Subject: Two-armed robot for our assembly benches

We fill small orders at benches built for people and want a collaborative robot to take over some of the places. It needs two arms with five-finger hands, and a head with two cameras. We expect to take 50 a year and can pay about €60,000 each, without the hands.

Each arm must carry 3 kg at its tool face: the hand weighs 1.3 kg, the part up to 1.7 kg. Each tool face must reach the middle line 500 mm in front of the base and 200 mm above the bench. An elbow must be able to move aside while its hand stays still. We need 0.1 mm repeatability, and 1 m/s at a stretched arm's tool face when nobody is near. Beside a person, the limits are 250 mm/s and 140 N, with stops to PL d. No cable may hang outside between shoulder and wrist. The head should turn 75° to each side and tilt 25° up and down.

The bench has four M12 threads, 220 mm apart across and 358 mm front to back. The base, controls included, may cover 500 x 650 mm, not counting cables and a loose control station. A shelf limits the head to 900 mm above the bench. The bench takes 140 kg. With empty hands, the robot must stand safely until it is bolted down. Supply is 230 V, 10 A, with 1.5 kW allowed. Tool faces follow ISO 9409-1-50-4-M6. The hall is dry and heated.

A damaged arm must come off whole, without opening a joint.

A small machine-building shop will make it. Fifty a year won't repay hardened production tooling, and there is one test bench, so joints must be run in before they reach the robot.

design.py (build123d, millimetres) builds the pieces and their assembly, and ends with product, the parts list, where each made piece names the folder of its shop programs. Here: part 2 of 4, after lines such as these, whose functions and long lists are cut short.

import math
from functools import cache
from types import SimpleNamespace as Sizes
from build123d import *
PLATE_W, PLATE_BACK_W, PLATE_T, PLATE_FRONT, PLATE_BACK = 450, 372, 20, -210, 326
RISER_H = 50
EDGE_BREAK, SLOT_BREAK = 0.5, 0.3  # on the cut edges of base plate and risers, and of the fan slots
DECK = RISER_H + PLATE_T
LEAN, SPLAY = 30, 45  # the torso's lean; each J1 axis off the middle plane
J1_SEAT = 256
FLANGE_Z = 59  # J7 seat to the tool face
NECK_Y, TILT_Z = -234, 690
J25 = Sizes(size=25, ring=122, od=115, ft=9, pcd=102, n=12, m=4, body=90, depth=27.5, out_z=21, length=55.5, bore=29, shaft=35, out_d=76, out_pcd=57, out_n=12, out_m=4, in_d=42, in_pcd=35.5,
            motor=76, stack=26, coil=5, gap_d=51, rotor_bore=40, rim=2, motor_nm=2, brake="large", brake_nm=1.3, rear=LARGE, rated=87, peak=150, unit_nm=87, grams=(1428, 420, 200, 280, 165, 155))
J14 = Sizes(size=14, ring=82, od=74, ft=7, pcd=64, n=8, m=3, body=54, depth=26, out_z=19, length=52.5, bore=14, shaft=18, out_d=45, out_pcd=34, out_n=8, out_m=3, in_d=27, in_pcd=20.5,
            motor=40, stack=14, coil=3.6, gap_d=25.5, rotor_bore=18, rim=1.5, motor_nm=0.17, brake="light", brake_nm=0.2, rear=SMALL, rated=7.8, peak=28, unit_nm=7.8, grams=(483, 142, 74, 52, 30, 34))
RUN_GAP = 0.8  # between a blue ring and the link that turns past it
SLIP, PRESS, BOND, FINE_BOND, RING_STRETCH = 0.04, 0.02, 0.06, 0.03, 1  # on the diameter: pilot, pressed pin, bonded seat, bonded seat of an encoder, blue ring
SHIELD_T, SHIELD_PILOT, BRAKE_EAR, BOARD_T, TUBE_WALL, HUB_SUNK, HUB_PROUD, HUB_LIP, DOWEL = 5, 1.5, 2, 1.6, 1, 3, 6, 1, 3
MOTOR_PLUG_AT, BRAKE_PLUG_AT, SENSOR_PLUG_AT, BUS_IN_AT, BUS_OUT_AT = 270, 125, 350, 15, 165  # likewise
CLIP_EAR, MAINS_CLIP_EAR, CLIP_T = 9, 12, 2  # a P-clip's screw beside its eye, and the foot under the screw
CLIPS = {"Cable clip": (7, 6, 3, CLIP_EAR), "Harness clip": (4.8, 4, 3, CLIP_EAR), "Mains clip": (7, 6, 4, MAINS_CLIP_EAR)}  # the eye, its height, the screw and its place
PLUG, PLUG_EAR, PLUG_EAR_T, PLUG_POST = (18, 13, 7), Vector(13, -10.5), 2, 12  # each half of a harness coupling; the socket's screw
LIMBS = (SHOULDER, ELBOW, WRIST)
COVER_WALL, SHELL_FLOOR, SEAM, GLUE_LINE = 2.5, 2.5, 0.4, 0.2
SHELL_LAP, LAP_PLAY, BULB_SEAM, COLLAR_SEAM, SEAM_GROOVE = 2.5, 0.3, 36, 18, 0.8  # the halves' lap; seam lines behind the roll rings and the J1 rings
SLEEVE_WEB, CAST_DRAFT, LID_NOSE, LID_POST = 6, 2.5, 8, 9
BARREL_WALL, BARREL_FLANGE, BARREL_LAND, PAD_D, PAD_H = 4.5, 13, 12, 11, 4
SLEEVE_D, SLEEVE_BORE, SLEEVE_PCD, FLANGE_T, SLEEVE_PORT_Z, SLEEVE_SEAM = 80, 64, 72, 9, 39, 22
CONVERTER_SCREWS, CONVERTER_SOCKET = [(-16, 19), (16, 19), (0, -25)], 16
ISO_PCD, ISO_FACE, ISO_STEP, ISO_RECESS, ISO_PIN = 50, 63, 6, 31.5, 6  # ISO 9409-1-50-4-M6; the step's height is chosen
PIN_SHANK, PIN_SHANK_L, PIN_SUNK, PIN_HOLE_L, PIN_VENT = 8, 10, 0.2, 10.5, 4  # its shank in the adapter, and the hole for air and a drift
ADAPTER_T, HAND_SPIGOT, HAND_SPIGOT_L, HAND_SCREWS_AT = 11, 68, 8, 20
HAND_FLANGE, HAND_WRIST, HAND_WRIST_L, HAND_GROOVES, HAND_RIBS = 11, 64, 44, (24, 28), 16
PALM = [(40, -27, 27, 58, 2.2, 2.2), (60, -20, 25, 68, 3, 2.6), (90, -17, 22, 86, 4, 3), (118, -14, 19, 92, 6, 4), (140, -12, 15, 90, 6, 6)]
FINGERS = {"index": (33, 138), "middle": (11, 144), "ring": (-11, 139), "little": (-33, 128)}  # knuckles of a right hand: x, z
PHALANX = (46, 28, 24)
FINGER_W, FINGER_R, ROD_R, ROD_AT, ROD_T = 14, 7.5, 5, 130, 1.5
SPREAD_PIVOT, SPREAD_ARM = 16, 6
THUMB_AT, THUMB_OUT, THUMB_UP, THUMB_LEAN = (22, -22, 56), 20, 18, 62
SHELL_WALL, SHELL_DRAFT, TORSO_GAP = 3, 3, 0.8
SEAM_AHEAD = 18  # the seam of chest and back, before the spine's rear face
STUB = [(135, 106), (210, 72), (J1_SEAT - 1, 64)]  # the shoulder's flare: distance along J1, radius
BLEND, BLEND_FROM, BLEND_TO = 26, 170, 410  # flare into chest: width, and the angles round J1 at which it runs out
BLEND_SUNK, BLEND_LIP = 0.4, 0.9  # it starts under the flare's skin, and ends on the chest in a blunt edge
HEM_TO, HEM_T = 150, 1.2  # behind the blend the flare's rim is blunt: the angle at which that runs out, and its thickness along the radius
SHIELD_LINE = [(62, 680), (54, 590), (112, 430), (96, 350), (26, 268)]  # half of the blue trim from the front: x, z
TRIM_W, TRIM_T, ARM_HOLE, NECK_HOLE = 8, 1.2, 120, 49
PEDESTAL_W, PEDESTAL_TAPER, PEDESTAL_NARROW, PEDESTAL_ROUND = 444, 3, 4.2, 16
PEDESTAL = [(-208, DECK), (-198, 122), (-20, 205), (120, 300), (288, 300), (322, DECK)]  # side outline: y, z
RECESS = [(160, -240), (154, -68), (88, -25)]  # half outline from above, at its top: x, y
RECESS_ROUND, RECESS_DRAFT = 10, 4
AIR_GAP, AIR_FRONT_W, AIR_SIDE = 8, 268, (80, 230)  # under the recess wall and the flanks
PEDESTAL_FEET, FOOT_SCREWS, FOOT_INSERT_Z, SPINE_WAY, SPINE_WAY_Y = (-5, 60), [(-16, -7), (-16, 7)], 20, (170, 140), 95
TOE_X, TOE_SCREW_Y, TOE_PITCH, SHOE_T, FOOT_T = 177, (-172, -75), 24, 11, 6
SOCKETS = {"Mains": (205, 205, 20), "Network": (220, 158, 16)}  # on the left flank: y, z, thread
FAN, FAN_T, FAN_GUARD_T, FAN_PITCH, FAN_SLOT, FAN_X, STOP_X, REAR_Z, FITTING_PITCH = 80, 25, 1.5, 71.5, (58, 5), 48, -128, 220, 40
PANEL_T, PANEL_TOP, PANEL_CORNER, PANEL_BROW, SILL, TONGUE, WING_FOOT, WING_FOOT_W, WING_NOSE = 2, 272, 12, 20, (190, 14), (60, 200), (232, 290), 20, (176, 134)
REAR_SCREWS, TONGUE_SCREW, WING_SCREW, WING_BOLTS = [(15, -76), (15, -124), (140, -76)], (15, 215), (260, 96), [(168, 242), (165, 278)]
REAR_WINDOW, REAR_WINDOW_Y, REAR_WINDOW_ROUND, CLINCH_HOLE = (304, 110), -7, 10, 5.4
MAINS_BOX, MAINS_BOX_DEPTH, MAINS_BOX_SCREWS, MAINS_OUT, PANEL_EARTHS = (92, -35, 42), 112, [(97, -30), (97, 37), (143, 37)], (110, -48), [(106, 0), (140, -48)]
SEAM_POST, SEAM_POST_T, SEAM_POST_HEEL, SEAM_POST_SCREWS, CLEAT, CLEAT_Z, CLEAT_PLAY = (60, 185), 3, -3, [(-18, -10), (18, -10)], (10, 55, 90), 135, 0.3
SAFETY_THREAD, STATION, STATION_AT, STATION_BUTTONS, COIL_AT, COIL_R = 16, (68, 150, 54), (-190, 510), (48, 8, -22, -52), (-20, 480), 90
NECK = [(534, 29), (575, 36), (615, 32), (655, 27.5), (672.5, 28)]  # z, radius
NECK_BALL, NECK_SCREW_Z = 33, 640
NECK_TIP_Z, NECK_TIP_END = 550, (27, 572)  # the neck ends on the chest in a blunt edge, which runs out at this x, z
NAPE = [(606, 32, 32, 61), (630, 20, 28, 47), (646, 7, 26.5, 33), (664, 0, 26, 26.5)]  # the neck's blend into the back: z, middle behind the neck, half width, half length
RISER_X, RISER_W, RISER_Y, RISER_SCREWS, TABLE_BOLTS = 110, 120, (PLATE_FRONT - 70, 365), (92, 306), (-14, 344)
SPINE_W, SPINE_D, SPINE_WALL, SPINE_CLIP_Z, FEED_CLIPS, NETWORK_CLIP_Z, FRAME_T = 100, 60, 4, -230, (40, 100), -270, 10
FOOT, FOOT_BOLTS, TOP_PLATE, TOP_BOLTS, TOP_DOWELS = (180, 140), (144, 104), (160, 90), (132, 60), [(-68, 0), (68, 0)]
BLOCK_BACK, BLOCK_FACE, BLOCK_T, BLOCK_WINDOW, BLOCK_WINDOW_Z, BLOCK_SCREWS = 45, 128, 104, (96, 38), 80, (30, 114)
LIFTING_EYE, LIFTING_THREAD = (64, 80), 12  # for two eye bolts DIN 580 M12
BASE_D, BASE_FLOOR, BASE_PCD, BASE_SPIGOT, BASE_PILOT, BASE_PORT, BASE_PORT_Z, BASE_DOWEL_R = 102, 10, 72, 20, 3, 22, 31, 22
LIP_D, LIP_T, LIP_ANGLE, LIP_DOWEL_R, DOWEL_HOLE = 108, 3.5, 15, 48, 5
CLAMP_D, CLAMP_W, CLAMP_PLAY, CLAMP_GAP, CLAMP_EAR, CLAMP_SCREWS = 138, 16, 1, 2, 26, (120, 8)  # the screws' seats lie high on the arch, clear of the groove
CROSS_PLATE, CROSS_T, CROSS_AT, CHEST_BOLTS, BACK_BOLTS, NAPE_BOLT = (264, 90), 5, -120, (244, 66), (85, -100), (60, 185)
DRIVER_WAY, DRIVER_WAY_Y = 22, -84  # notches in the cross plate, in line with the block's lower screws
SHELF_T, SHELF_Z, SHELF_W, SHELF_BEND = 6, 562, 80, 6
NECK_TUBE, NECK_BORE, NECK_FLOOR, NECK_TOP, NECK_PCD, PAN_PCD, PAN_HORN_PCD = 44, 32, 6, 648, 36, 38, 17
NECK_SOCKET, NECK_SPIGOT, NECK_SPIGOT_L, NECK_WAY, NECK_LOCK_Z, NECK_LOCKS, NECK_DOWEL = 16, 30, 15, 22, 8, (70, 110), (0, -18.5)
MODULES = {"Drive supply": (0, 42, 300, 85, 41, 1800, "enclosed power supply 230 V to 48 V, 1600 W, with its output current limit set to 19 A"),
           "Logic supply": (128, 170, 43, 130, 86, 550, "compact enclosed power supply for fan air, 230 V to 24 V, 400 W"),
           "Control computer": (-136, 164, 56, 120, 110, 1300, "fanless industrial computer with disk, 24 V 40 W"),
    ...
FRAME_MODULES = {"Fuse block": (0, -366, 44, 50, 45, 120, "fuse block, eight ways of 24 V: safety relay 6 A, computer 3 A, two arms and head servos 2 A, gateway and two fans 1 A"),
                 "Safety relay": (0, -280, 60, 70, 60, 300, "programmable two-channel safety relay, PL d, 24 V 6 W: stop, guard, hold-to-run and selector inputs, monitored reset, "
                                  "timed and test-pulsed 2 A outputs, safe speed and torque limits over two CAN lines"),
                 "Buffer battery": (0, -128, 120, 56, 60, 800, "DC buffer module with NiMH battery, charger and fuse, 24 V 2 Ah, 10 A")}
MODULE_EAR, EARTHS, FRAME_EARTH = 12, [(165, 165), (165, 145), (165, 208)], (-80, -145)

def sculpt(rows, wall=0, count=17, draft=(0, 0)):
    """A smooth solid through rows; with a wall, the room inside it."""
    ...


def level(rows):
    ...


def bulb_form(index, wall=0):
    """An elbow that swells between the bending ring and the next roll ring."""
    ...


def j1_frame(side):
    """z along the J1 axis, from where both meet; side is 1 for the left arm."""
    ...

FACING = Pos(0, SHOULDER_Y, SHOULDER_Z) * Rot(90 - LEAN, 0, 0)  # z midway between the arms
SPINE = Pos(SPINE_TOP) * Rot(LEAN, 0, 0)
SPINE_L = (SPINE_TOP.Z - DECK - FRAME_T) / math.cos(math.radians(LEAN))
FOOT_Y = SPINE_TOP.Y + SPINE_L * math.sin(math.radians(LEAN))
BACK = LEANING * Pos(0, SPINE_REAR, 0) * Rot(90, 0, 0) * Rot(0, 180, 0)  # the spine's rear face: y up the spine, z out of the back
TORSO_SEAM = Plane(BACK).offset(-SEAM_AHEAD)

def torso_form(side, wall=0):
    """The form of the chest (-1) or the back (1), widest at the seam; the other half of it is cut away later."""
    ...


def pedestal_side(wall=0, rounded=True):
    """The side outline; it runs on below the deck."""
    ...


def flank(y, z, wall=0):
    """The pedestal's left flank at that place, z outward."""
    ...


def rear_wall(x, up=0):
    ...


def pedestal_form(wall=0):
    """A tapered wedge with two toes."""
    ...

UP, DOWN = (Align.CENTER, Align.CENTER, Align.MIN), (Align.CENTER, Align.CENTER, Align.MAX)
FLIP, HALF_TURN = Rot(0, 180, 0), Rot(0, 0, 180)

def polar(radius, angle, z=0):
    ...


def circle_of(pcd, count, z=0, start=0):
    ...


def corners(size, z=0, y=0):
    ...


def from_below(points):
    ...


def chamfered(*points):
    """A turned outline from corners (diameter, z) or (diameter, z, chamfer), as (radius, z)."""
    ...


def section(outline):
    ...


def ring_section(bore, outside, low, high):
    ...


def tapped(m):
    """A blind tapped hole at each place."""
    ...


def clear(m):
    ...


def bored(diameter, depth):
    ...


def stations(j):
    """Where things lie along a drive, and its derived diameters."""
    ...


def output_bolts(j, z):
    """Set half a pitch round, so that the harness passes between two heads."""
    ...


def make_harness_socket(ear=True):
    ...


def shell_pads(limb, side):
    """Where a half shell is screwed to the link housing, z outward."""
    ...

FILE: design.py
@cache
def bulb_half(index):
    """The half on -x, with its lap past the middle."""
    limb = LIMBS[index]
    with BuildPart() as hollow:
        add(bulb_form(index, COVER_WALL))
        with Locations(*shell_pads(limb, -1)):
            Cylinder(5, 40, align=UP, mode=Mode.SUBTRACT)
    with BuildPart() as seam_line:
        with Locations((0, 0, limb.length - BULB_SEAM)):
            Box(200, 200, SEAM_GROOVE)
        add(bulb_form(index, SEAM_GROOVE / 2), mode=Mode.SUBTRACT)
    with BuildPart() as shell:
        with Locations((SHELL_LAP, limb.offset - SEAM, limb.length - SEAM)):
            Box(100, 200, 300, align=Align.MAX)
        add(bulb_form(index), mode=Mode.INTERSECT)
        add(hollow.part, mode=Mode.SUBTRACT)
        add(seam_line.part, mode=Mode.SUBTRACT)
        with Locations(*[pad * Pos(0, 0, 40 + SHELL_FLOOR) for pad in shell_pads(limb, -1)]):
            CounterBoreHole(clear(3) / 2, 3.2, 40, 44)
    return shell.part


def make_bulb_shell(index, side=-1):
    """The inner half of the wall runs on as a tongue from the shell on -x into a rebate of the other."""
    with BuildPart() as rebate:
        with Locations((-SEAM / 2 if side < 0 else -SHELL_LAP - SEAM, 0, 0)):
            Box(10, 400, 400, align=(Align.MIN, Align.CENTER, Align.CENTER))
        add(bulb_form(index, (COVER_WALL - side * LAP_PLAY) / 2 + 0.1), mode=Mode.SUBTRACT if side < 0 else Mode.INTERSECT)
    with BuildPart() as shell:
        add(bulb_half(index))
        if side > 0:
            split(bisect_by=Plane.YZ.offset(-SEAM / 2), keep=Keep.BOTTOM)
        add(rebate.part, mode=Mode.SUBTRACT)
    return shell.part if side < 0 else mirror(shell.part, Plane.YZ)


@cache
def plug_heights(index):
    """How far the skin lies above each pad."""
    pads = shell_pads(LIMBS[index], 1)
    return [round(max(p.X for p, _ in bulb_form(index).find_intersection_points(Axis(pad))) - pad.position.X - 0.5, 1) for pad in pads]


def make_hole_plug():
    with BuildPart() as plug:
        revolve(section(chamfered((0, -2.5), (6.8, -2.5, 0.5), (6.8, 0, 0.2), (0, 0))), Axis.Z)
    return plug.part


def wrist_sleeve_outline():
    j, s, top = J14, stations(J14), FLANGE_Z - FLANGE_T
    return chamfered((s.head_room, j.ft + RUN_GAP, 0.3), (SLEEVE_D, j.ft + RUN_GAP, 0.5), (SLEEVE_D, top, 0.5), (SLEEVE_BORE, top, 0.5), (SLEEVE_BORE, j.out_z + SLEEVE_WEB),
                     (s.hub, j.out_z + SLEEVE_WEB), (s.hub, j.out_z, 0.4), (j.body + 2, j.out_z), (j.body + 2, s.head_z), (s.head_room, s.head_z))


def sleeve_port(angle):
    return Rot(0, 0, angle) * Pos(SLEEVE_D / 2, 0, SLEEVE_PORT_Z) * Rot(0, 90, 0)


def make_wrist_sleeve():
    with BuildPart() as sleeve:
        revolve(section(wrist_sleeve_outline()), Axis.Z)
        revolve(ring_section(SLEEVE_D - SEAM_GROOVE, SLEEVE_D, SLEEVE_SEAM, SLEEVE_SEAM + SEAM_GROOVE), Axis.Z, mode=Mode.SUBTRACT)
        with Locations((0, 0, J14.out_z + SLEEVE_WEB)):
            with Locations(*output_bolts(J14, 0)):
                bored(clear(J14.out_m), SLEEVE_WEB)
            with Locations(stations(J14).dowel):
                bored(DOWEL - PRESS, SLEEVE_WEB)
            with Locations(*CONVERTER_SCREWS):
                bored(2.5, SLEEVE_WEB)
        with Locations(*circle_of(SLEEVE_PCD, 4, FLANGE_Z - FLANGE_T, 22.5)):
            tapped(3)
        with Locations(sleeve_port(0), sleeve_port(180)):  # tool plug and guiding button
            Hole(4, 10)
    return sleeve.part


def tool_flange_outline():
    return chamfered((ISO_RECESS, -FLANGE_T - 2, 0.3), (SLEEVE_BORE - SLIP, -FLANGE_T - 2, 0.5), (SLEEVE_BORE - SLIP, -FLANGE_T), (SLEEVE_D, -FLANGE_T, 0.5), (SLEEVE_D, -ISO_STEP, 0.5),
                     (ISO_FACE, -ISO_STEP), (ISO_FACE, 0, 1), (ISO_RECESS, 0, 0.5))


def make_tool_flange():
    with BuildPart() as flange:
        revolve(section(tool_flange_outline()), Axis.Z)
        with PolarLocations(ISO_PCD / 2, 4, 45):
            Hole(3)
        with Locations((ISO_PCD / 2, 0)):
            Hole(ISO_PIN / 2)
        with PolarLocations(SLEEVE_PCD / 2, 4, 22.5):
            Hole(clear(3) / 2)
    return flange.part


def hand_adapter_outline():
    return chamfered((20, -4, 0.3), (ISO_RECESS - SLIP, -4, 0.5), (ISO_RECESS - SLIP, 0), (SLEEVE_D, 0, 1), (SLEEVE_D, ADAPTER_T, 0.5),
                     (HAND_SPIGOT - SLIP, ADAPTER_T), (HAND_SPIGOT - SLIP, ADAPTER_T + HAND_SPIGOT_L, 0.8), (20, ADAPTER_T + HAND_SPIGOT_L, 0.5))


def hand_screws(diameter, z=0):
    return [Rot(0, 0, HAND_SCREWS_AT + 90 * k) * Pos(diameter / 2, 0, z + HAND_SPIGOT_L / 2) * Rot(0, 90, 0) for k in range(4)]


def make_hand_adapter():
    with BuildPart() as adapter:
        revolve(section(hand_adapter_outline()), Axis.Z)
        with Locations((0, 0, ADAPTER_T + HAND_SPIGOT_L)):
            with PolarLocations(ISO_PCD / 2, 4, 45):
                CounterBoreHole(clear(6) / 2, 5.5, HAND_SPIGOT_L)
        with Locations(*from_below([(ISO_PCD / 2, 0)])):
            CounterBoreHole(PIN_VENT / 2, (PIN_SHANK - PRESS) / 2, PIN_HOLE_L)
        with Locations(*hand_screws(HAND_SPIGOT, ADAPTER_T)):
            tapped(3)
    return adapter.part


def make_tool_plug():
    with BuildPart() as plug:
        revolve(section(chamfered((0, -9), (8, -9), (8, 0), (13, 0), (13, 10), (11, 10), (11, 32, 2), (0, 32))), Axis.Z)
        with Locations(Pos(0, 0, 25) * Rot(0, -90, 0)):
            Cylinder(4.5, 22, align=UP)
    return plug.part


def converter_socket():
    return Pos(0, CONVERTER_SOCKET, BOARD_T) * HALF_TURN


def make_tool_converter():
    socket = make_harness_socket(ear=False)
    with BuildPart() as module:
        revolve(ring_section(PLUG[0] + 2, SLEEVE_BORE - 2, 0, BOARD_T), Axis.Z)
        with Locations((-18, 0)):
            Box(12, 24, 9, align=UP)
        add(converter_socket() * socket)
        with Locations(*CONVERTER_SCREWS):
            Hole(clear(2.5) / 2)
    return module.part


def make_guiding_button():
    with BuildPart() as button:
        revolve(section(chamfered((0, -13), (8, -13), (8, 0), (11, 0), (11, 1.5, 0.5), (7, 1.5), (7, 2.5), (0, 2.5))), Axis.Z)
    return button.part


# ================================================================ hand; a finger runs along z and curls toward -y
def rod_pin(angle, z=0):
    return Vector(0, -ROD_R * math.sin(math.radians(angle)), z + ROD_R * math.cos(math.radians(angle)))


def rod_length(phalanx):
    return (rod_pin(-ROD_AT, phalanx) - rod_pin(ROD_AT)).length


def coupled(phalanx, angle):
    """How far the crossed rod bends the next joint."""
    gap = rod_pin(ROD_AT - angle) - Vector(0, 0, phalanx)
    inner = math.acos((gap.length ** 2 + ROD_R ** 2 - rod_length(phalanx) ** 2) / (2 * gap.length * ROD_R))
    return math.degrees(math.atan2(-gap.Y, gap.Z) + inner) - 360 + ROD_AT


def across(*points):
    return [Pos(p) * Rot(0, 90, 0) for p in points]


def half_lap(z, side):
    """Leaves the joint's lug on that side: with its pin on -x, with the pin's hole on +x."""
    with Locations((-side * (FINGER_W / 2 - 0.05), 0, z)):
        Box(FINGER_W, 4 * FINGER_R, 2 * FINGER_R + 1.4, mode=Mode.SUBTRACT)
    with Locations(*across((0, 0, z))):
        Cylinder(1.5 if side < 0 else 1.53, FINGER_W, mode=Mode.ADD if side < 0 else Mode.SUBTRACT)


def rod_holes(places, half=FINGER_W / 2):
    with Locations(*places):
        Hole(1.03)
        Cylinder(1.53, 2 * (half - 3.7), mode=Mode.SUBTRACT)


def finger_bar(low, high):
    with BuildPart() as bar:
        with BuildSketch(Plane.YZ):
            with Locations((0, (low + high) / 2)):
                SlotCenterToCenter(high - low, 2 * FINGER_R, rotation=90)
        extrude(amount=FINGER_W / 2, both=True)
        chamfer([e for f in bar.faces().filter_by(Axis.X) for e in f.edges()], 1)
    return bar.part


def make_phalanx(length, side):
    with BuildPart() as phalanx:
        add(finger_bar(0, length))
        half_lap(0, side)
        half_lap(length, side)
        rod_holes(across(rod_pin(-ROD_AT), rod_pin(ROD_AT, length)))
    return phalanx.part


def make_fingertip():
    with BuildPart() as tip:
        add(finger_bar(0, 6))
        with Locations((0, 0, 8)):
            Cylinder(FINGER_W / 2 - 0.2, PHALANX[2] - 8, align=UP)
        fillet(tip.edges().sort_by(Axis.Z)[-1], 6)
        half_lap(0, -1)
        rod_holes(across(rod_pin(-ROD_AT)))
    return tip.part


def make_knuckle():
    with BuildPart() as knuckle:
        add(finger_bar(-SPREAD_PIVOT - 2 * SPREAD_ARM - 2, 0))
        split(bisect_by=Plane.XY.offset(-SPREAD_PIVOT - 2 * SPREAD_ARM - 2.5))
        half_lap(0, 1)
        rod_holes(across(rod_pin(ROD_AT)))
        rod_holes([Pos(0, 0, k * SPREAD_ARM - SPREAD_PIVOT) * Rot(90, 0, 0) for k in (1, -1, -2)], FINGER_R)
        with Locations(Pos(0, 0, -SPREAD_PIVOT) * Rot(-90, 0, 0)):
            Cylinder(2, 12, align=UP)
    return knuckle.part


THUMB_ROOT = Pos(0, THUMB_OUT, THUMB_UP) * Rot(-THUMB_LEAN, 0, 0)


def make_thumb_base():
    with BuildPart() as lug:
        add(finger_bar(-15, 0))
        half_lap(0, 1)
        rod_holes(across(rod_pin(ROD_AT)))
    with BuildPart() as base:
        revolve(section(chamfered((0, -8), (6, -8), (6, 0), (19, 0), (19, 17, 3), (0, 17))), Axis.Z)
        add(THUMB_ROOT * lug.part)
    return base.part


def make_rod(length):
    """A coupling rod along x, with a headed pin pointing down at each end."""
    with BuildPart() as rod:
        with BuildSketch():
            with Locations((length / 2, 0)):
                SlotCenterToCenter(length, 4)
        extrude(amount=ROD_T)
        with Locations((0, 0), (length, 0)):
            Cylinder(1, 5, align=DOWN)
        with Locations((0, 0, -5), (length, 0, -5)):
            Cylinder(1.45, 1.1, align=UP)
    return rod.part


def spread_rods(hand=1):
    """Each rod's two fingers, their pins, and the side of the knuckles on which it lies."""
    def pin(finger, arms, side):
        return Vector(hand * FINGERS[finger][0], side * (FINGER_R + 0.1), FINGERS[finger][1] - SPREAD_PIVOT + arms * SPREAD_ARM)
    return [("index", "ring", pin("index", 1, -1), pin("ring", -2, -1), -1), ("ring", "little", pin("ring", -2, 1), pin("little", -1, 1), 1)]


def make_hand_wrist():
    with BuildPart() as wrist:
        revolve(section(chamfered((0, HAND_SPIGOT_L + 0.5), (HAND_SPIGOT, HAND_SPIGOT_L + 0.5), (HAND_SPIGOT, 0, 0.5), (SLEEVE_D, 0), (SLEEVE_D, HAND_FLANGE, 0.5), (0, HAND_FLANGE))), Axis.Z)
        with Locations(*hand_screws(SLEEVE_D)):
            CounterBoreHole(clear(3) / 2, 3, 3, 8)
    return wrist.part


@cache
def make_palm(hand=1):
    if hand < 0:
        return mirror(make_palm(), Plane.YZ)
    with BuildPart() as palm:
        add(sculpt(level(PALM), 0, 9))
        revolve(section(chamfered((0, HAND_FLANGE), (HAND_WRIST + 12, HAND_FLANGE), (HAND_WRIST + 12, 22, 2), (HAND_WRIST + 4, 22), (HAND_WRIST + 4, 32), (HAND_WRIST, 34),
                                  (HAND_WRIST, HAND_WRIST_L, 1), (0, HAND_WRIST_L))), Axis.Z)
        for z in HAND_GROOVES:
            revolve(ring_section(HAND_WRIST + 2, HAND_WRIST + 4, z, z + 1.5), Axis.Z, mode=Mode.SUBTRACT)
        with Locations((0, 0, HAND_FLANGE + 3)), PolarLocations(HAND_WRIST / 2 + 6, HAND_RIBS, 180 / HAND_RIBS):
            Box(4, 7, 9, align=UP, mode=Mode.SUBTRACT)
        with Locations(THUMB_AT):
            Cylinder(5, 10, align=DOWN)
            Cylinder(11, 34, align=UP, mode=Mode.SUBTRACT)
            Box(40, 40, 34, align=(Align.MIN, Align.MAX, Align.MIN), mode=Mode.SUBTRACT)
            bored(6.06, 8.1)
        with Locations((0, 0, 95)):  # room for the knuckles
            Box(100, 2 * (FINGER_R + ROD_T + 0.3), 60, align=UP, mode=Mode.SUBTRACT)
        with Locations((0, -15, 117)):
            Box(100, 30, 60, align=UP, mode=Mode.SUBTRACT)
        with Locations(*[Pos(x, 12.1, z - SPREAD_PIVOT) * Rot(-90, 0, 0) for x, z in FINGERS.values()]):
            bored(4.06, 4)
        with Locations(*[Pos(k * 18, 22.5 - abs(k) * 0.6, 100) * Rot(6.5, k * 6, 0) for k in (-1, 0, 1)]):  # flutes on the back
            Cylinder(3, 84, mode=Mode.SUBTRACT)
    return palm.part


# ================================================================ base and frame
def module_sizes(name):
    return {**MODULES, **FRAME_MODULES}[name]


def module_seat(name):
    return Pos(0, 0, DECK) if name in MODULES else BACK * Pos(0, 0, CROSS_T * (name == "Buffer battery"))


def module_screws(name):
    x, y, length, width = module_sizes(name)[:4]
    ear = Vector(0, (width + MODULE_EAR) / 2) if width > length else Vector((length + MODULE_EAR) / 2, 0)
    return [Vector(x, y) + ear, Vector(x, y) - ear]


def pedestal_feet(side):
    """On the deck against the inside of a flank, x outward."""
    wall = SHELL_WALL / flank(0, DECK).z_dir.X
    return [Pos(side * (flank(y, DECK).origin.X - wall), y, DECK) * Rot(0, 0, 90 - side * (90 - PEDESTAL_NARROW)) for y in PEDESTAL_FEET]


FOOT_INSERT = Rot(0, -PEDESTAL_TAPER, 0) * Pos(0, 0, FOOT_INSERT_Z) * Rot(0, 90, 0)
TOE_SLOPE = Vector(PEDESTAL[2]) - Vector(PEDESTAL[1])


def toe_top(y):
    """The inside of a toe's sloping wall, under the place y of its outside; z outward."""
    return Plane((0, y, PEDESTAL[1][1] + (y - PEDESTAL[1][0]) * TOE_SLOPE.Y / TOE_SLOPE.X), x_dir=(1, 0, 0), z_dir=(0, -TOE_SLOPE.Y, TOE_SLOPE.X)).offset(-SHELL_WALL).location


TOE_INSERTS = [toe_top(y) * Pos(side * TOE_PITCH / 2, 0) for y in TOE_SCREW_Y for side in (1, -1)]


def toe_shoe(side):
    return Pos(side * TOE_X, 0, 0)


def flank_screws(side):
    return [foot * FOOT_INSERT * Pos(0, 0, SHELL_WALL) for foot in pedestal_feet(side)]


def toe_screws(side):
    return [toe_shoe(side) * at * Pos(0, 0, SHELL_WALL) for at in TOE_INSERTS]


def wing_bolts(side):
    return [(side * x, y) for x, y in WING_BOLTS]


def pedestal_screws():
    feet = [tuple((foot * Pos(p)).position)[:2] for side in (1, -1) for foot in pedestal_feet(side) for p in FOOT_SCREWS]
    return feet + wing_bolts(1) + wing_bolts(-1) + SEAM_POST_SCREWS


def plate_outline():
    with BuildSketch() as outline:
        Polygon((-PLATE_W / 2, PLATE_FRONT), (PLATE_W / 2, PLATE_FRONT), (PLATE_BACK_W / 2, PLATE_BACK), (-PLATE_BACK_W / 2, PLATE_BACK), align=None)
        fillet(outline.vertices(), 5)
    return outline.sketch


def make_base_plate():
    with BuildPart() as plate:
        extrude(plate_outline(), amount=PLATE_T)
        chamfer(plate.faces().filter_by(Axis.Z).edges(), EDGE_BREAK)
        with Locations(*from_below(corners(FOOT_BOLTS, y=FOOT_Y))):
            CounterSinkHole(5, 5 + EDGE_BREAK, counter_sink_angle=90)
        with Locations(*[(side * RISER_X, y) for side in (1, -1) for y in RISER_SCREWS]):
            Hole(clear(8) / 2)
        with Locations(*[(side * RISER_X, TABLE_BOLTS[0]) for side in (1, -1)]):
            Hole(clear(12) / 2)
        with Locations(*from_below([*[p for name in MODULES for p in module_screws(name)], *EARTHS, *pedestal_screws()])):
            CounterSinkHole(2, 2 + EDGE_BREAK, counter_sink_angle=90)
    return plate.part


def make_riser():
    """Reaches out past the plate's front edge, so that the robot stands while its table bolts are out. Threads in both faces let it serve either side."""
    with BuildPart() as riser:
        with Locations(((RISER_W - RISER_H) / 2, sum(RISER_Y) / 2)):
            Box(RISER_W, RISER_Y[1] - RISER_Y[0], RISER_H, align=UP)
        chamfer(riser.edges().filter_by(Axis.Z), EDGE_BREAK)
        chamfer(riser.faces().filter_by(Axis.Z).edges(), EDGE_BREAK)
        with Locations(*[Pos(0, y, RISER_H) for y in RISER_SCREWS], *from_below([(0, y) for y in RISER_SCREWS])):
            tapped(8)
        with Locations(*[(0, y, RISER_H) for y in TABLE_BOLTS]):  # the table's M12 bolts go in from above
            Hole(clear(12) / 2)
    return riser.part


def make_frame_plate(size, bolts, m, dowels=()):
    with BuildPart() as plate:
        with BuildSketch():
            RectangleRounded(*size, 8)
            with GridLocations(*bolts, 2, 2):
                Circle(clear(m) / 2, mode=Mode.SUBTRACT)
        extrude(amount=FRAME_T)
        for at in dowels:
            with Locations(at):
                Hole((ISO_PIN + SLIP) / 2)
    return plate.part


def spine_coupling(side):
    """Where an arm's harness is plugged in, y up the spine."""
    return Plane((side * SPINE_W / 2, side * -3, SPINE_CLIP_Z), x_dir=(0, side, 0), z_dir=(side, 0, 0)).location


SPINE_CLIP = Plane((-SPINE_W / 2, -16, SPINE_CLIP_Z - 60), x_dir=(0, 1, 0), z_dir=(-1, 0, 0)).location  # for the head's cables
NETWORK_CLIP = Plane((0, -SPINE_D / 2, NETWORK_CLIP_Z), x_dir=(0, 0, 1), z_dir=(0, -1, 0)).location


def feed_clips(side):
    """They carry an arm's feed below its coupling."""
    return [spine_coupling(side) * Pos(0, -below) * Rot(0, 0, 90 - 90 * side) for below in FEED_CLIPS]


def spine_taps():
    """Each thread's size and place."""
    small = [at * Pos(CLIP_EAR, 0) for at in (SPINE_CLIP, NETWORK_CLIP, *feed_clips(1), *feed_clips(-1))] + [spine_coupling(side) * Pos(PLUG_EAR) for side in (1, -1)]
    return [(3, at) for at in small] + [(4, SPINE.inverse() * BACK * Pos(p)) for name in ("Fuse block", "Safety relay") for p in module_screws(name)]


def make_spine():
    with BuildPart() as spine:
        with BuildSketch(Plane.XY.offset(SPINE_D)):
            RectangleRounded(SPINE_W, SPINE_D, 2 * SPINE_WALL)
            RectangleRounded(SPINE_W - 2 * SPINE_WALL, SPINE_D - 2 * SPINE_WALL, SPINE_WALL, mode=Mode.SUBTRACT)
        extrude(amount=-SPINE_L - 2 * SPINE_D)
        split(bisect_by=Plane(Rot(90 - 2 * LEAN, 0, 0)), keep=Keep.BOTTOM)
        split(bisect_by=Plane(Pos(0, 0, -SPINE_L) * Rot(-LEAN, 0, 0)))
        for m, at in spine_taps():
            with Locations(at):
                bored(m, SPINE_WALL)
    return spine.part


def back_bolts(x_y):
    return [Vector(side * x_y[0], x_y[1]) for side in (1, -1)]


def make_cross_plate():
    with BuildPart() as plate:
        with BuildSketch():
            with Locations((0, CROSS_AT)):
                RectangleRounded(*CROSS_PLATE, 8)
            for at in back_bolts((TOP_BOLTS[0] / 2, DRIVER_WAY_Y)):
                SlotCenterPoint(at + (0, DRIVER_WAY), at, DRIVER_WAY, mode=Mode.SUBTRACT)
        extrude(amount=CROSS_T)
        with Locations(*corners(CHEST_BOLTS, y=CROSS_AT)):
            Hole(clear(4) / 2)
        with Locations(*back_bolts(BACK_BOLTS), FRAME_EARTH, *module_screws("Buffer battery")):
            Hole(2)
    return plate.part


def block_outline(stock=0):
    """Corners of the shoulder block as (x, z): the two arm faces stand square to each other."""
    middle, half = polar(BLOCK_FACE, 90 - SPLAY), polar(BLOCK_T / 2, -SPLAY)
    low, high, more = middle + half, middle - half, stock * math.sqrt(2)
    right = [(low.X, BLOCK_BACK), (low.X, low.Y + more), (high.X + more, high.Y)]
    return right + [(-x, z) for x, z in right[::-1]]


def arm_face(side):
    return FACING.inverse() * j1_frame(side) * Pos(0, 0, BLOCK_FACE)


def base_screws(z=0):
    return circle_of(BASE_PCD, 8, z, BUS_IN_AT + 22.5)


def shelf_screws():
    return [Pos(side * BLOCK_SCREWS[0], BLOCK_T / 2, BLOCK_SCREWS[1]) * Rot(-90, 0, 0) for side in (1, -1)]


def lifting_eyes():
    return [Pos(side * LIFTING_EYE[0], BLOCK_T / 2, LIFTING_EYE[1]) * Rot(-90, 0, 0) for side in (1, -1)]


def make_shoulder_block():
    with BuildPart() as block:
        with BuildSketch(Plane.XZ):
            Polygon(*block_outline(), align=None)
            with Locations((0, BLOCK_WINDOW_Z)):
                SlotOverall(*BLOCK_WINDOW, mode=Mode.SUBTRACT)
        extrude(amount=BLOCK_T / 2, both=True)
        with Locations(*from_below(corners(TOP_BOLTS, BLOCK_BACK))):
            tapped(8)
        with Locations(*from_below([(x, y, BLOCK_BACK) for x, y in TOP_DOWELS])):
            bored(ISO_PIN - PRESS, 9)
        with Locations(*shelf_screws()):
            tapped(6)
        with Locations(*lifting_eyes()):
            tapped(LIFTING_THREAD)
        with Locations(arm_face(1), arm_face(-1)):
            bored(BASE_SPIGOT, 6)
            with Locations(*base_screws()):
                tapped(6)
            with Locations((BASE_DOWEL_R, 0)):
                bored(ISO_PIN - PRESS, 9)
    return block.part


def lip(side, inner=BASE_D, outer=LIP_D):
    """The cone behind the lip of the arm's seat (-1) or base (1), from inside out, as (diameter, z)."""
    return [(d, BASE_FLOOR + side * (LIP_T + (LIP_D - d) / 2 * math.tan(math.radians(LIP_ANGLE)))) for d in (inner, outer)]

def arm_seat_outline():
    pilot, rim = J25.body - SLIP, BASE_FLOOR + BASE_PILOT
    return chamfered((12, -4), (BASE_SPIGOT - SLIP, -4, 0.8), (BASE_SPIGOT - SLIP, 0), (BASE_D, 0, 0.5), *lip(-1), (LIP_D, BASE_FLOOR, 0.3), (pilot, BASE_FLOOR), (pilot, rim, 0.8),
                     (J25.body - 6, rim), (J25.body - 6, BASE_FLOOR), (12, BASE_FLOOR))


def make_arm_seat():
    """Stays on the shoulder block; it pilots and clocks the arm's base"""
    with BuildPart() as seat:
        revolve(section(arm_seat_outline()), Axis.Z)
        with Locations(*base_screws(BASE_FLOOR)):
            bored(clear(6), BASE_FLOOR)
        with Locations((BASE_DOWEL_R, 0, BASE_FLOOR)):
            bored(ISO_PIN + SLIP, BASE_FLOOR)
        with Locations((LIP_DOWEL_R, 0, BASE_FLOOR)):
            bored(DOWEL - PRESS, DOWEL_HOLE)
    return seat.part


def arm_base_waist():
    return [*lip(1)[::-1], (BASE_D, J1_SEAT - BLOCK_FACE - BARREL_FLANGE - 8), (LIP_D, J1_SEAT - BLOCK_FACE - BARREL_FLANGE - 4)]


def arm_base_outline(waist=True):
    top = J1_SEAT - BLOCK_FACE
    return chamfered((J25.body, BASE_FLOOR, 0.5), (LIP_D, BASE_FLOOR, 0.3), *arm_base_waist()[0 if waist else -1:], (J25.od, top - BARREL_FLANGE), (J25.od, top, 0.5), (J25.body, top, 0.5))


BASE_PORT_AT = Rot(0, 0, BUS_IN_AT) * Pos(BASE_D / 2, 0, BASE_PORT_Z) * Rot(0, 90, 0)


def make_arm_base():
    """Its lip passes the chest's hole, so the arm comes off whole."""
    with BuildPart() as base:
        revolve(section(arm_base_outline()), Axis.Z)
        with Locations(*from_below([(LIP_DOWEL_R, 0, BASE_FLOOR)])):
            bored(DOWEL + SLIP, DOWEL_HOLE)
        with Locations(*circle_of(J25.pcd, J25.n, J1_SEAT - BLOCK_FACE)):
            tapped(J25.m)
        with Locations(BASE_PORT_AT):
            Hole(BASE_PORT / 2, 10)
    return base.part


def clamp_ring_outline():
    low, high = BASE_FLOOR - CLAMP_W / 2, BASE_FLOOR + CLAMP_W / 2
    return chamfered((BASE_D + CLAMP_PLAY, low, 0.5), (CLAMP_D, low, 0.5), (CLAMP_D, high, 0.5), (BASE_D + CLAMP_PLAY, high, 0.5))


def clamp_groove():
    return [corner for side in (-1, 1) for corner in lip(side, BASE_D + CLAMP_PLAY, LIP_D + 2 * CLAMP_PLAY)[::-side]]


def clamp_screws(y):
    return [Pos(p.X, y, BASE_FLOOR + p.Y) * Rot(-90, 0, 0) for p in corners(CLAMP_SCREWS)]


def make_arm_clamp(side):
    """The upper (1) or lower (-1) half of a V clamp. Only its cones bear, so four screws across the open split wedge the two lips together"""
    with BuildPart() as half:
        revolve(section(clamp_ring_outline()), Axis.Z)
        revolve(section(chamfered(*clamp_groove())), Axis.Z, mode=Mode.SUBTRACT)
        split(bisect_by=Plane((0, side * CLAMP_GAP / 2, 0), z_dir=(0, side, 0)))
        if side > 0:
            with Locations(*[(end * (CLAMP_SCREWS[0] / 2 + 6), CLAMP_EAR, BASE_FLOOR) for end in (1, -1)]):
                Box(20, CLAMP_D, CLAMP_W, align=(Align.CENTER, Align.MIN, Align.CENTER), mode=Mode.SUBTRACT)
            with Locations(*clamp_screws(CLAMP_EAR)):
                bored(clear(4), CLAMP_EAR)
        else:
            with Locations(*clamp_screws(-CLAMP_GAP / 2)):
                tapped(4)
    return half.part


# ================================================================ body shells
def torso_half(side):
    with BuildPart() as half:
        add(torso_form(side))
        split(bisect_by=TORSO_SEAM.offset(side * SEAM / 2), keep=Keep.TOP if side > 0 else Keep.BOTTOM)
        extrude(pedestal_side(-TORSO_GAP, rounded=False), amount=PEDESTAL_W, both=True, mode=Mode.SUBTRACT)
        add(torso_form(side, SHELL_WALL), mode=Mode.SUBTRACT)
    return half.part


def make_chest_shell():
    with BuildPart() as chest:
        add(torso_half(-1))
        with Locations(j1_frame(1), j1_frame(-1)):
            Cylinder(ARM_HOLE / 2, J1_SEAT, align=UP, mode=Mode.SUBTRACT)
        with Locations((0, NECK_Y, SHELF_Z)):
            Cylinder(NECK_HOLE / 2, 100, align=UP, mode=Mode.SUBTRACT)
    return chest.part


def back_screws():
    return [BACK * Pos(p.X, p.Y, z) for bolts, z in ((BACK_BOLTS, CROSS_T), (NAPE_BOLT, -SEAM_AHEAD)) for p in back_bolts(bolts)]


def make_back_shell():
    with BuildPart() as back:
        add(torso_half(1))
        with Locations(*back_screws()):
            Cylinder(4.5, 200, align=UP, mode=Mode.SUBTRACT)
    return back.part


def shoulder_blend(skin):
    """A cove in the corner between flare and chest."""
    def nearest(start, along):
        return min(skin.find_intersection_points(Axis(start, along)), key=lambda hit: (hit[0] - start).length)

    sections = []
    for angle in range(BLEND_FROM + 10, BLEND_TO, 10):
        arc, t = Edge.make_three_point_arc(*[polar(r, angle, z) for z, r in STUB]), 1
        for _ in range(3):
            corner, normal = nearest(arc @ t, arc % t)
            t += (corner - arc @ t).dot(arc % t) / arc.length
        width = min(BLEND * math.sin(math.pi * (angle - BLEND_FROM) / (BLEND_TO - BLEND_FROM)) ** 0.6, 0.8 * (1 - t) * arc.length)
        away = polar(1, angle + 90).cross(normal).normalized()
        up = away.cross(polar(1, angle + 90))
        foot, out = nearest(corner + away * width, up)
        lip = foot + up * BLEND_LIP / up.dot(out)
        knee = corner + arc % t * min((lip - corner).dot(out) / out.dot(arc % t), width / 2)
        top, root = arc @ (t + width / arc.length) - polar(BLEND_SUNK, angle), corner - up - polar(1.5, angle)
        sections.append(Face(Wire([Edge.make_bezier(top, knee, lip), *Wire.make_polygon([lip, foot - up * 2, root, top - polar(1.5, angle), top], close=False).edges()])))
    with BuildPart() as blend:
        loft(sections)
    return blend.part


def flare_hem(torso):
    """What is trimmed from the rim behind the blend, where the flare meets the torso at a shallow angle."""
    sections = []
    for angle in range(BLEND_TO - 370, HEM_TO + 1, 10):
        arc, t = Edge.make_three_point_arc(*[polar(r - HEM_T * (1 if angle < HEM_TO else -0.5), angle, z) for z, r in STUB]), 0.2
        for _ in range(3):
            step = max((at - arc @ t).dot(arc % t) for form in torso for at, _ in form.find_intersection_points(Axis(arc @ t, arc % t)))
            t = max(t + step / arc.length, HEM_T / arc.length)
        with BuildSketch(Plane(arc @ t, x_dir=arc % t, z_dir=polar(1, angle + 90))) as scrap:
            Rectangle(3 * SHELL_WALL, 2 * SHELL_WALL, align=(Align.MAX, Align.CENTER))
        sections.append(scrap.sketch)
    with BuildPart() as hem:
        loft(sections)
    return hem.part


@cache
def make_shoulder_flare(side=1):
    """Bonded to the chest; z runs along J1."""
    if side < 0:
        return mirror(make_shoulder_flare(), Plane.XZ)
    local = j1_frame(1).inverse()
    skin = local * torso_form(-1, -GLUE_LINE)
    with BuildPart() as back_way:
        add(torso_form(1, -1))
        split(bisect_by=TORSO_SEAM.offset(-2))
        extrude(back_way.faces().filter_by(TORSO_SEAM)[0], amount=100, dir=(0, 1, 0), mode=Mode.REPLACE)
    hem = flare_hem([skin, local * back_way.part])
    with BuildPart() as flare:
        with BuildSketch(Plane.XZ):
            with BuildLine():
                outer, inner = (ThreePointArc(*[(r - wall, z) for z, r in STUB], mode=Mode.PRIVATE) for wall in (0, SHELL_WALL))
                add([outer, inner])
                Line(outer @ 0, inner @ 0)
                Line(outer @ 1, inner @ 1)
            make_face()
            with Locations(outer @ (1 - COLLAR_SEAM / outer.length)):
                Circle(SEAM_GROOVE, mode=Mode.SUBTRACT)
        revolve(axis=Axis.Z)
        add(hem, mode=Mode.SUBTRACT)
        add(shoulder_blend(skin))
        add(skin, mode=Mode.SUBTRACT)
        add(local * back_way.part, mode=Mode.SUBTRACT)
    return flare.part


def make_chest_lug(side):
    """Bonded into the chest and screwed to the cross plate"""
    with BuildPart() as lug:
        with Locations((side * CHEST_BOLTS[0] / 2, CROSS_AT)):
            Box(20, CHEST_BOLTS[1] + 18, SEAM_AHEAD + 10, align=DOWN)
        with Locations((side * (CHEST_BOLTS[0] / 2 + 30), CROSS_AT, -SEAM_AHEAD - 2)):
            Box(80, CHEST_BOLTS[1] + 18, 18, align=DOWN)
        add(BACK.inverse() * torso_form(-1, SHELL_WALL + GLUE_LINE), mode=Mode.INTERSECT)
        with Locations(*corners(CHEST_BOLTS, y=CROSS_AT)):
            bored(5, 10)
    return lug.part


def make_nape_bar():
    """Bonded across the top of the chest"""
    with BuildPart() as bar:
        with Locations((0, NAPE_BOLT[1], -SEAM_AHEAD)):
            Box(300, 16, 16, align=DOWN)
        add(BACK.inverse() * torso_form(-1, SHELL_WALL + GLUE_LINE), mode=Mode.INTERSECT)
        with Locations(*[(p.X, p.Y, -SEAM_AHEAD) for p in back_bolts(NAPE_BOLT)]):
            bored(5, 10)
    return bar.part


def make_back_bridge(bolts, seat, arch):
    """Two screw posts and a rib, bonded into the back"""
    with BuildPart() as bridge:
        with Locations(*[(p.X, p.Y, seat) for p in back_bolts(bolts)]):
            Cylinder(8, 200, align=UP)
        with Locations((0, bolts[1], arch)):
            Box(2 * bolts[0], 10, 100, align=UP)
        add(BACK.inverse() * torso_form(1, SHELL_WALL + GLUE_LINE), mode=Mode.INTERSECT)
        with Locations(*[(p.X, p.Y, seat + 204) for p in back_bolts(bolts)]):
            CounterBoreHole(clear(4) / 2, 4.5, 200, 204)
    return bridge.part


def shield_outline(grow):
    with BuildSketch(Plane.XZ) as outline:
        Polygon(*SHIELD_LINE[::-1], *[(-x, z) for x, z in SHIELD_LINE], align=None)
        fillet(outline.vertices().sort_by(Axis.Y)[2:-2], 110)
        fillet(outline.vertices().sort_by(Axis.Y)[:2], 24)
        offset(amount=grow)
    return outline.sketch


def make_chest_trim():
    with BuildPart() as trim:
        extrude(shield_outline(TRIM_W / 2), amount=400, both=True)
        extrude(shield_outline(-TRIM_W / 2), amount=400, both=True, mode=Mode.SUBTRACT)
        split(bisect_by=TORSO_SEAM.offset(-2), keep=Keep.BOTTOM)
        add(torso_form(-1, -GLUE_LINE - TRIM_T), mode=Mode.INTERSECT)
        add(torso_form(-1, -GLUE_LINE), mode=Mode.SUBTRACT)
    return trim.part


def spine_way():
    with BuildSketch(Plane.XY.offset(PEDESTAL[2][1])) as way:
        with Locations((0, SPINE_WAY_Y)):
            RectangleRounded(*SPINE_WAY, 25)
    return way.sketch


def fan_slots():
    return [Vector(0, 8 * k - 28) for k in range(8)]


def inside(wall, side=1):
    """The inner face of a wall of the left half, or of its twin on the right (-1); z inward."""
    at, out = wall.offset(-SHELL_WALL).origin, wall.z_dir
    return Plane((side * at.X, at.Y, at.Z), x_dir=(-wall.x_dir.X * side, -wall.x_dir.Y, 0), z_dir=(-side * out.X, -out.Y, -out.Z))


ON_DECK, PANEL, UNDER_TOP = Plane.XY.offset(DECK), inside(rear_wall(0)), inside(Plane.XY.offset(PEDESTAL[3][1]))
BEHIND_RECESS = inside(Plane(Pos(0, RECESS[2][1] - (PEDESTAL[2][1] + 10 - CLEAT_Z) * math.tan(math.radians(RECESS_DRAFT)), CLEAT_Z) * Rot(90 - RECESS_DRAFT, 0, 0)))


def on_panel(x, y, depth=0):
    """A place on the panel's back, z outward."""
    return rear_wall(x, y).offset(-SHELL_WALL - depth).location


def panel_fittings():
    """Each fitting's place and thread."""
    up = FITTING_PITCH / 2
    return {**{f"{kind} socket": (flank(y, z, SHELL_WALL).location, d) for kind, (y, z, d) in SOCKETS.items()}, "Main switch": (on_panel(-STOP_X, up), 20),
            "Fuse holder": (on_panel(-STOP_X, -up), 16), "Stop button": (on_panel(STOP_X, up), 22), "Safety socket": (on_panel(STOP_X, -up), SAFETY_THREAD)}


def panel_nuts(side):
    """Where a half of the pedestal is screwed to the panel, z outward"""
    wing = inside(flank(*WING_SCREW), side).location * FLIP
    return [*[on_panel(side * x, y) for x, y in REAR_SCREWS], Pos(side * TONGUE_SCREW[0], TONGUE_SCREW[1], UNDER_TOP.origin.Z), wing]


def shell_holes(side):
    sockets = [(flank(y, z), d + 8) for y, z, d in SOCKETS.values()] * (side > 0)
    return sockets + [(Plane(at), clear(4)) for at in flank_screws(side) + toe_screws(side)] + [(Plane(at).offset(SHELL_WALL), 5) for at in panel_nuts(side)]


def fold(parent, leg, radius, t, *ends):
    """A bend between two outer faces whose z points inward: its axis, and where it begins and ends on each face."""
    line = parent.offset(radius + t).intersect(leg.offset(radius + t))
    hubs = [line.position + line.direction * (Vector(p) - line.position).dot(line.direction) for p in ends]
    return Sizes(parent=parent, leg=leg, radius=radius, axis=Axis(hubs[0], parent.z_dir.cross(leg.z_dir)), angle=parent.z_dir.get_angle(leg.z_dir),
                 near=[p - parent.z_dir * (radius + t) for p in hubs], far=[p - leg.z_dir * (radius + t) for p in hubs])


def folded(sheet):
    """A bent sheet from its flat faces, its folds and its holes."""
    with BuildPart() as part:
        for plane, outline in sheet.faces:
            extrude(Face(Wire.make_polygon(outline)), amount=sheet.t, dir=plane.z_dir)
        for bend in sheet.folds:
            revolve(Face(Wire.make_polygon([*bend.near, *[p + bend.parent.z_dir * sheet.t for p in bend.near[::-1]]])), bend.axis, bend.angle)
        extrude([at * hole.face() for at, hole in sheet.holes], amount=sheet.t + 1, both=True, mode=Mode.SUBTRACT)
    return part.part


def panel_sheet():
    """A back with a sill, a tongue under the pedestal's top seam, and two wings with feet."""
    t, low, rear = PANEL_T, DECK + 2 * PANEL_T, PANEL.origin.Y
    sill = fold(PANEL, ON_DECK, t, t, *[(side * SILL[0] / 2, 0, 0) for side in (-1, 1)])
    tongue = fold(PANEL, UNDER_TOP, PANEL_BROW, t, *[(side * TONGUE[0] / 2, 0, 0) for side in (1, -1)])
    faces = [(ON_DECK, [*sill.far, *[p - (0, SILL[1], 0) for p in sill.far[::-1]]]), (UNDER_TOP, [*tongue.far, *[Vector(p.X, TONGUE[1], p.Z) for p in tongue.far[::-1]]])]
    folds, edges = [sill, tongue], []
    for side in (1, -1):
        plane = inside(flank(0, DECK), side)
        wing = fold(PANEL, plane, PANEL_CORNER, t, *[inside(flank(rear, z), side).origin for z in (low + 2 * t, PANEL_TOP)])
        foot = fold(plane, ON_DECK, t, t, *[inside(flank(y, low), side).origin for y in WING_FOOT[::-1]])
        nose = [(WING_FOOT[0], WING_NOSE[1]), WING_NOSE, (WING_NOSE[0], PANEL_TOP)] if side > 0 else [(WING_FOOT[0], PANEL_TOP)]
        faces.append((plane, [wing.far[0], inside(flank(WING_FOOT[1], low + 2 * t), side).origin, *foot.near, *[inside(flank(y, z), side).origin for y, z in nose], wing.far[1]]))
        faces.append((ON_DECK, [*foot.far, *[p + Vector(plane.z_dir.X, plane.z_dir.Y) * WING_FOOT_W for p in foot.far[::-1]]]))
        folds += [wing, foot]
        edges.append(wing.near[::side])
    screws = [Vector(side * FAN_X, 0) + p for side in (1, -1) for p in corners((FAN_PITCH, FAN_PITCH))] + [Vector(p) for p in (*MAINS_BOX_SCREWS, *PANEL_EARTHS, Vector(MAINS_OUT) + (MAINS_CLIP_EAR, 0))]
    holes = [(at, Circle(d / 2 + 0.2)) for at, d in panel_fittings().values()] + [(on_panel(p.X, p.Y), Circle(clear(4) / 2)) for p in screws]
    for side in (1, -1):
        holes += [(at, Circle(CLINCH_HOLE / 2)) for at in panel_nuts(side)] + [(Pos(x, y, DECK), Circle(2.5)) for x, y in wing_bolts(side)]
        holes += [(on_panel(side * FAN_X, p.Y), SlotOverall(*FAN_SLOT)) for p in fan_slots()]
    return Sizes(t=t, faces=[(PANEL, [*sill.near, *edges[0], *tongue.near, *edges[1]]), *faces], folds=folds, holes=holes)


def make_connector_panel():
    """Fixed and earthed; it carries every socket, switch and fan, and joins the halves of the pedestal at the rear"""
    sheet = folded(panel_sheet())
    with BuildPart() as panel:
        add(sheet)
        back = panel.faces().filter_by(PANEL).sort_by(Axis(on_panel(0, 0)))[-1]
        chamfer([edge for hole in back.inner_wires() if hole.edges().filter_by(GeomType.LINE) for edge in hole.edges()], SLOT_BREAK)
    return panel.part


def seam_post_sheet():
    heel = fold(BEHIND_RECESS, ON_DECK, SEAM_POST_T, SEAM_POST_T, *[(side * SEAM_POST[0] / 2, 0, 0) for side in (-1, 1)])
    faces = [(BEHIND_RECESS, [*heel.near, *[p + BEHIND_RECESS.y_dir * (SEAM_POST[1] - p.Z) for p in heel.near[::-1]]]),
             (ON_DECK, [*heel.far, *[Vector(p.X, SEAM_POST_HEEL, DECK) for p in heel.far[::-1]]])]
    return Sizes(t=SEAM_POST_T, faces=faces, folds=[heel], holes=[(Pos(x, y, DECK), Circle(clear(4) / 2)) for x, y in SEAM_POST_SCREWS])


def make_seam_post():
    """Stands behind the pedestal's front seam"""
    return folded(seam_post_sheet())


def make_seam_cleat():
    """Bonded into each half of the pedestal; its lip slides behind the seam post"""
    (tip, end, length), edge, lip_z = CLEAT, SEAM_POST[0] / 2 + 2 * CLEAT_PLAY, SEAM_POST_T + CLEAT_PLAY
    with BuildPart() as cleat:
        with BuildSketch(Plane.XZ):
            Polygon((edge, GLUE_LINE / 2), (end, GLUE_LINE / 2), (end, lip_z + 4), (tip, lip_z + 4), (tip, lip_z + 2), (tip + 6, lip_z), (edge, lip_z), align=None)
        extrude(amount=length / 2, both=True)
    return cleat.part


def make_mains_cover():
    """Shuts the mains socket, the fuse holder and the switch in against the panel"""
    (x, low, high), wing = MAINS_BOX, PANEL.location.inverse() * flank(0, DECK, SHELL_WALL + PANEL_T + SEAM).location
    with BuildPart() as cover:
        with Locations((x, low, PANEL_T)):
            Box(120, high - low, MAINS_BOX_DEPTH, align=Align.MIN)
        split(bisect_by=Plane(wing), keep=Keep.BOTTOM)
        fillet(cover.faces().sort_by(Axis.Z)[0].edges().sort_by(Axis.X)[-1], PANEL_CORNER)
        with Locations((x + COVER_WALL, low + COVER_WALL, PANEL_T)):
            Box(120, high - low - 2 * COVER_WALL, MAINS_BOX_DEPTH - COVER_WALL, align=Align.MIN, mode=Mode.SUBTRACT)
        with Locations(*from_below([(*p, PANEL_T) for p in MAINS_BOX_SCREWS])):
            Box(10, 10, MAINS_BOX_DEPTH, align=DOWN)
            bored(5, 10)
        with BuildSketch(Plane.XZ.offset(-low)):  # way out for the sheathed cable
            with Locations((MAINS_OUT[0], PANEL_T)):
                SlotCenterToCenter(2 * CLIPS["Mains clip"][1], CLIPS["Mains clip"][0] + 1, rotation=90)
        extrude(amount=-COVER_WALL, mode=Mode.SUBTRACT)
    return cover.part


def make_pedestal_half(side):
    with BuildPart() as half:
        with Locations((side * (150 + SEAM / 2), 0, DECK + SEAM)):
            Box(300, 800, 400, align=UP)
        add(pedestal_form(), mode=Mode.INTERSECT)
        add(pedestal_form(SHELL_WALL), mode=Mode.SUBTRACT)
        extrude(spine_way(), amount=150, mode=Mode.SUBTRACT)
        with BuildSketch(Plane.XY.offset(DECK)):  # air inlets
            with Locations((0, -60)):
                Rectangle(AIR_FRONT_W, 100)
            with Locations((0, sum(AIR_SIDE) / 2)):
                Rectangle(PEDESTAL_W, AIR_SIDE[1] - AIR_SIDE[0])
        extrude(amount=AIR_GAP, mode=Mode.SUBTRACT)
        with BuildSketch(rear_wall(0, REAR_WINDOW_Y)):  # leaves the panel's back free
            RectangleRounded(*REAR_WINDOW, REAR_WINDOW_ROUND)
        extrude(amount=5, both=True, mode=Mode.SUBTRACT)
        for plane, diameter in shell_holes(side):
            with Locations(plane):
                Hole(diameter / 2, 5)
    return half.part


def make_pedestal_foot():
    """Screwed down on the plate; the flank is screwed to it from outside"""
    top = polar(FOOT_INSERT_Z + 8, 90 + PEDESTAL_TAPER)
    with BuildPart() as foot:
        with BuildSketch(Plane.XZ):
            Polygon((0, 0), top, (-12, top.Y), (-12, FOOT_T), (-21, FOOT_T), (-21, 0), align=None)
        extrude(amount=12, both=True)
        with Locations(*FOOT_SCREWS):
            Hole(clear(4) / 2)
        with Locations(FOOT_INSERT):
            bored(5, 9)
    return foot.part


def make_toe_shoe():
    """A bridge screwed inside a toe, which it carries on the plate"""
    (front, low), (rear, high) = (tuple(toe_top(y + more).position)[1:] for y, more in zip(TOE_SCREW_Y, (-6, 8)))
    with BuildPart() as shoe:
        with BuildSketch(Plane.YZ):
            Polygon((front, DECK), (front + FOOT_T, DECK), (front + FOOT_T, low - SHOE_T), (rear - FOOT_T, high - SHOE_T - FOOT_T), (rear - FOOT_T, DECK), (rear, DECK), (rear, high), (front, low), align=None)
        extrude(amount=TOE_PITCH / 2 + 4.5, both=True)
        chamfer([edge for face in shoe.faces().filter_by(Axis.X) for edge in face.edges()], 0.8)
        with Locations(*TOE_INSERTS):
            bored(5, 9)
    return shoe.part


# ================================================================ neck and head
def shelf_line():
    """The neck bracket's underside as (y, z): its tail on the block, its bend, and the neck's axis."""
    tail = (FACING * Pos(0, BLOCK_T / 2, BLOCK_SCREWS[1] - 12)).position
    rise = SHELF_Z - SHELF_T - tail.Z
    return (tail.Y, tail.Z), (tail.Y - rise / math.tan(math.radians(LEAN)), tail.Z + rise), (NECK_Y, tail.Z + rise)


def make_neck_bracket():
    tail, knee, tip = map(Vector, shelf_line())
    lift, end = polar(SHELF_T, 90 - LEAN), tip - Vector(NECK_TUBE, 0)
    with BuildPart() as bracket:
        with BuildSketch(Plane.YZ) as side:
            Polygon(tail, tail + lift, knee + Vector(SHELF_T * math.tan(math.radians(LEAN / 2)), SHELF_T), end + Vector(0, SHELF_T), end, knee, align=None)
            inner, outer = side.vertices().sort_by_distance(knee)[:2]
            fillet(inner, SHELF_BEND)
            fillet(side.vertices().sort_by_distance(outer)[0], SHELF_BEND + SHELF_T)
        extrude(amount=SHELF_W / 2, both=True)
        extrude(shelf_plan(knee.X - 12, 0), amount=TILT_Z, mode=Mode.INTERSECT)
        with Locations(*[FACING * at for at in shelf_screws()]):
            Hole(clear(6) / 2, 2 * SHELF_T)
        with Locations((0, NECK_Y, SHELF_Z)):
            bored(NECK_WAY, SHELF_T)
            with PolarLocations(NECK_PCD / 2, 4, 45):
                bored(clear(3), SHELF_T)
    return bracket.part


def shelf_plan(shoulder, tail):
    with BuildSketch() as plan:
        Polygon((NECK_TUBE / 2, NECK_Y), (SHELF_W / 2, shoulder), (SHELF_W / 2, tail), (-SHELF_W / 2, tail), (-SHELF_W / 2, shoulder), (-NECK_TUBE / 2, NECK_Y), align=None)
        with Locations((0, NECK_Y)):
            Circle(NECK_TUBE / 2)
    return plan.sketch


def neck_locks(diameter):
    """The two screws that hold the head, reached from the back."""
    return [Rot(0, 0, angle) * Pos(diameter / 2, 0, NECK_LOCK_Z) * Rot(0, 90, 0) for angle in NECK_LOCKS]


def neck_socket_outline():
    return chamfered((NECK_SPIGOT, 0, 0.3), (NECK_TUBE, 0, 0.5), (NECK_TUBE, NECK_SOCKET, 0.5), (NECK_SPIGOT, NECK_SOCKET, 0.8))


def make_neck_socket():
    """Stays on the bracket, below the chest's skin; the head lifts out of it whole"""
    with BuildPart() as socket:
        revolve(section(neck_socket_outline()), Axis.Z)
        with Locations(*from_below(circle_of(NECK_PCD, 4, 0, 45))):
            tapped(3)
        with Locations((*NECK_DOWEL, NECK_SOCKET)):
            bored(DOWEL - PRESS, DOWEL_HOLE)
        with Locations(*neck_locks(NECK_TUBE)):
            bored(clear(3), 9)
    return socket.part


def neck_tube_outline():
    top, end, floor = NECK_TOP - SHELF_Z, NECK_SOCKET - NECK_SPIGOT_L, NECK_SOCKET + NECK_FLOOR
    return chamfered((NECK_WAY, end, 0.5), (NECK_SPIGOT - SLIP, end, 0.8), (NECK_SPIGOT - SLIP, NECK_SOCKET), (NECK_TUBE, NECK_SOCKET, 0.5), (NECK_TUBE, top, 0.5), (NECK_BORE, top, 0.5),
                     (NECK_BORE, floor), (NECK_WAY, floor, 0.5))


def make_neck_tube():
    with BuildPart() as tube:
        revolve(section(neck_tube_outline()), Axis.Z)
        with Locations(*neck_locks(NECK_SPIGOT)):
            bored(3, 6)
        with Locations(*from_below([(*NECK_DOWEL, NECK_SOCKET)])):
            bored(DOWEL + SLIP, DOWEL_HOLE)
        with Locations(*circle_of(PAN_PCD, 4, NECK_TOP - SHELF_Z, 45)):
            tapped(2.5)
        with Locations(*across((NECK_TUBE / 2, 0, NECK_SCREW_Z - SHELF_Z))):
            Hole(1.5, 8)
    return tube.part


def make_neck_cover():
    """A slim column that ends in a ball, round which the head tilts."""
    def column(wall):
        rim, ball = polar(NECK_BALL - wall, 14 + wall), NECK_BALL - wall
        waist = (NECK[-1][1] - wall, TILT_Z - math.sqrt(ball ** 2 - (NECK[-1][1] - wall) ** 2))
        with BuildSketch(Plane.XZ) as half:
            with BuildLine():
                Spline(*[(r - wall, z - wall) for z, r in NECK[:-1]], waist)
                ThreePointArc(waist, (ball, TILT_Z), (rim.X, TILT_Z + rim.Y))
                Polyline((rim.X, TILT_Z + rim.Y), (0, TILT_Z + rim.Y), (0, NECK[0][0] - wall), (NECK[0][1] - wall, NECK[0][0] - wall))
            make_face()
        return half.sketch

    def nape(wall):
        return [Pos(0, y, z) * Ellipse(wide - wall, long - 1.5 * wall) for z, y, wide, long in NAPE]

    blend, hollow = nape(0), nape(COVER_WALL)
    with BuildPart() as cover:
        revolve(column(0), Axis.Z)
        loft(blend)
        revolve(column(COVER_WALL), Axis.Z, mode=Mode.SUBTRACT)
        loft(hollow, mode=Mode.SUBTRACT)
        revolve(ring_section(NECK_TUBE + 0.6, 54, NECK_SCREW_Z - 6, NECK_SCREW_Z + 6), Axis.Z)  # collar
        add(Pos(0, -NECK_Y, 0) * torso_form(-1, -0.6), mode=Mode.SUBTRACT)
        with Locations(*across((NECK_TUBE / 2 + 13, 0, NECK_SCREW_Z))):
            CounterBoreHole(clear(3) / 2, 3.4, 10, 14)
        with BuildSketch(Plane.XZ):  # slot under the chin
            with Locations((0, TILT_Z - 8)):
                SlotOverall(24, 9)
        extrude(amount=NECK_BALL + 1, mode=Mode.SUBTRACT)
        with BuildSketch(Plane.XZ):  # blunt tip
            x, z = NECK_TIP_END
            with BuildLine():
                Bezier((-x, z), (0, 2 * NECK_TIP_Z - z), (x, z))
                Polyline((x, z), (x, NECK[0][0]), (-x, NECK[0][0]), (-x, z))
            make_face()
        extrude(amount=NECK_TUBE, mode=Mode.SUBTRACT)
    return cover.part
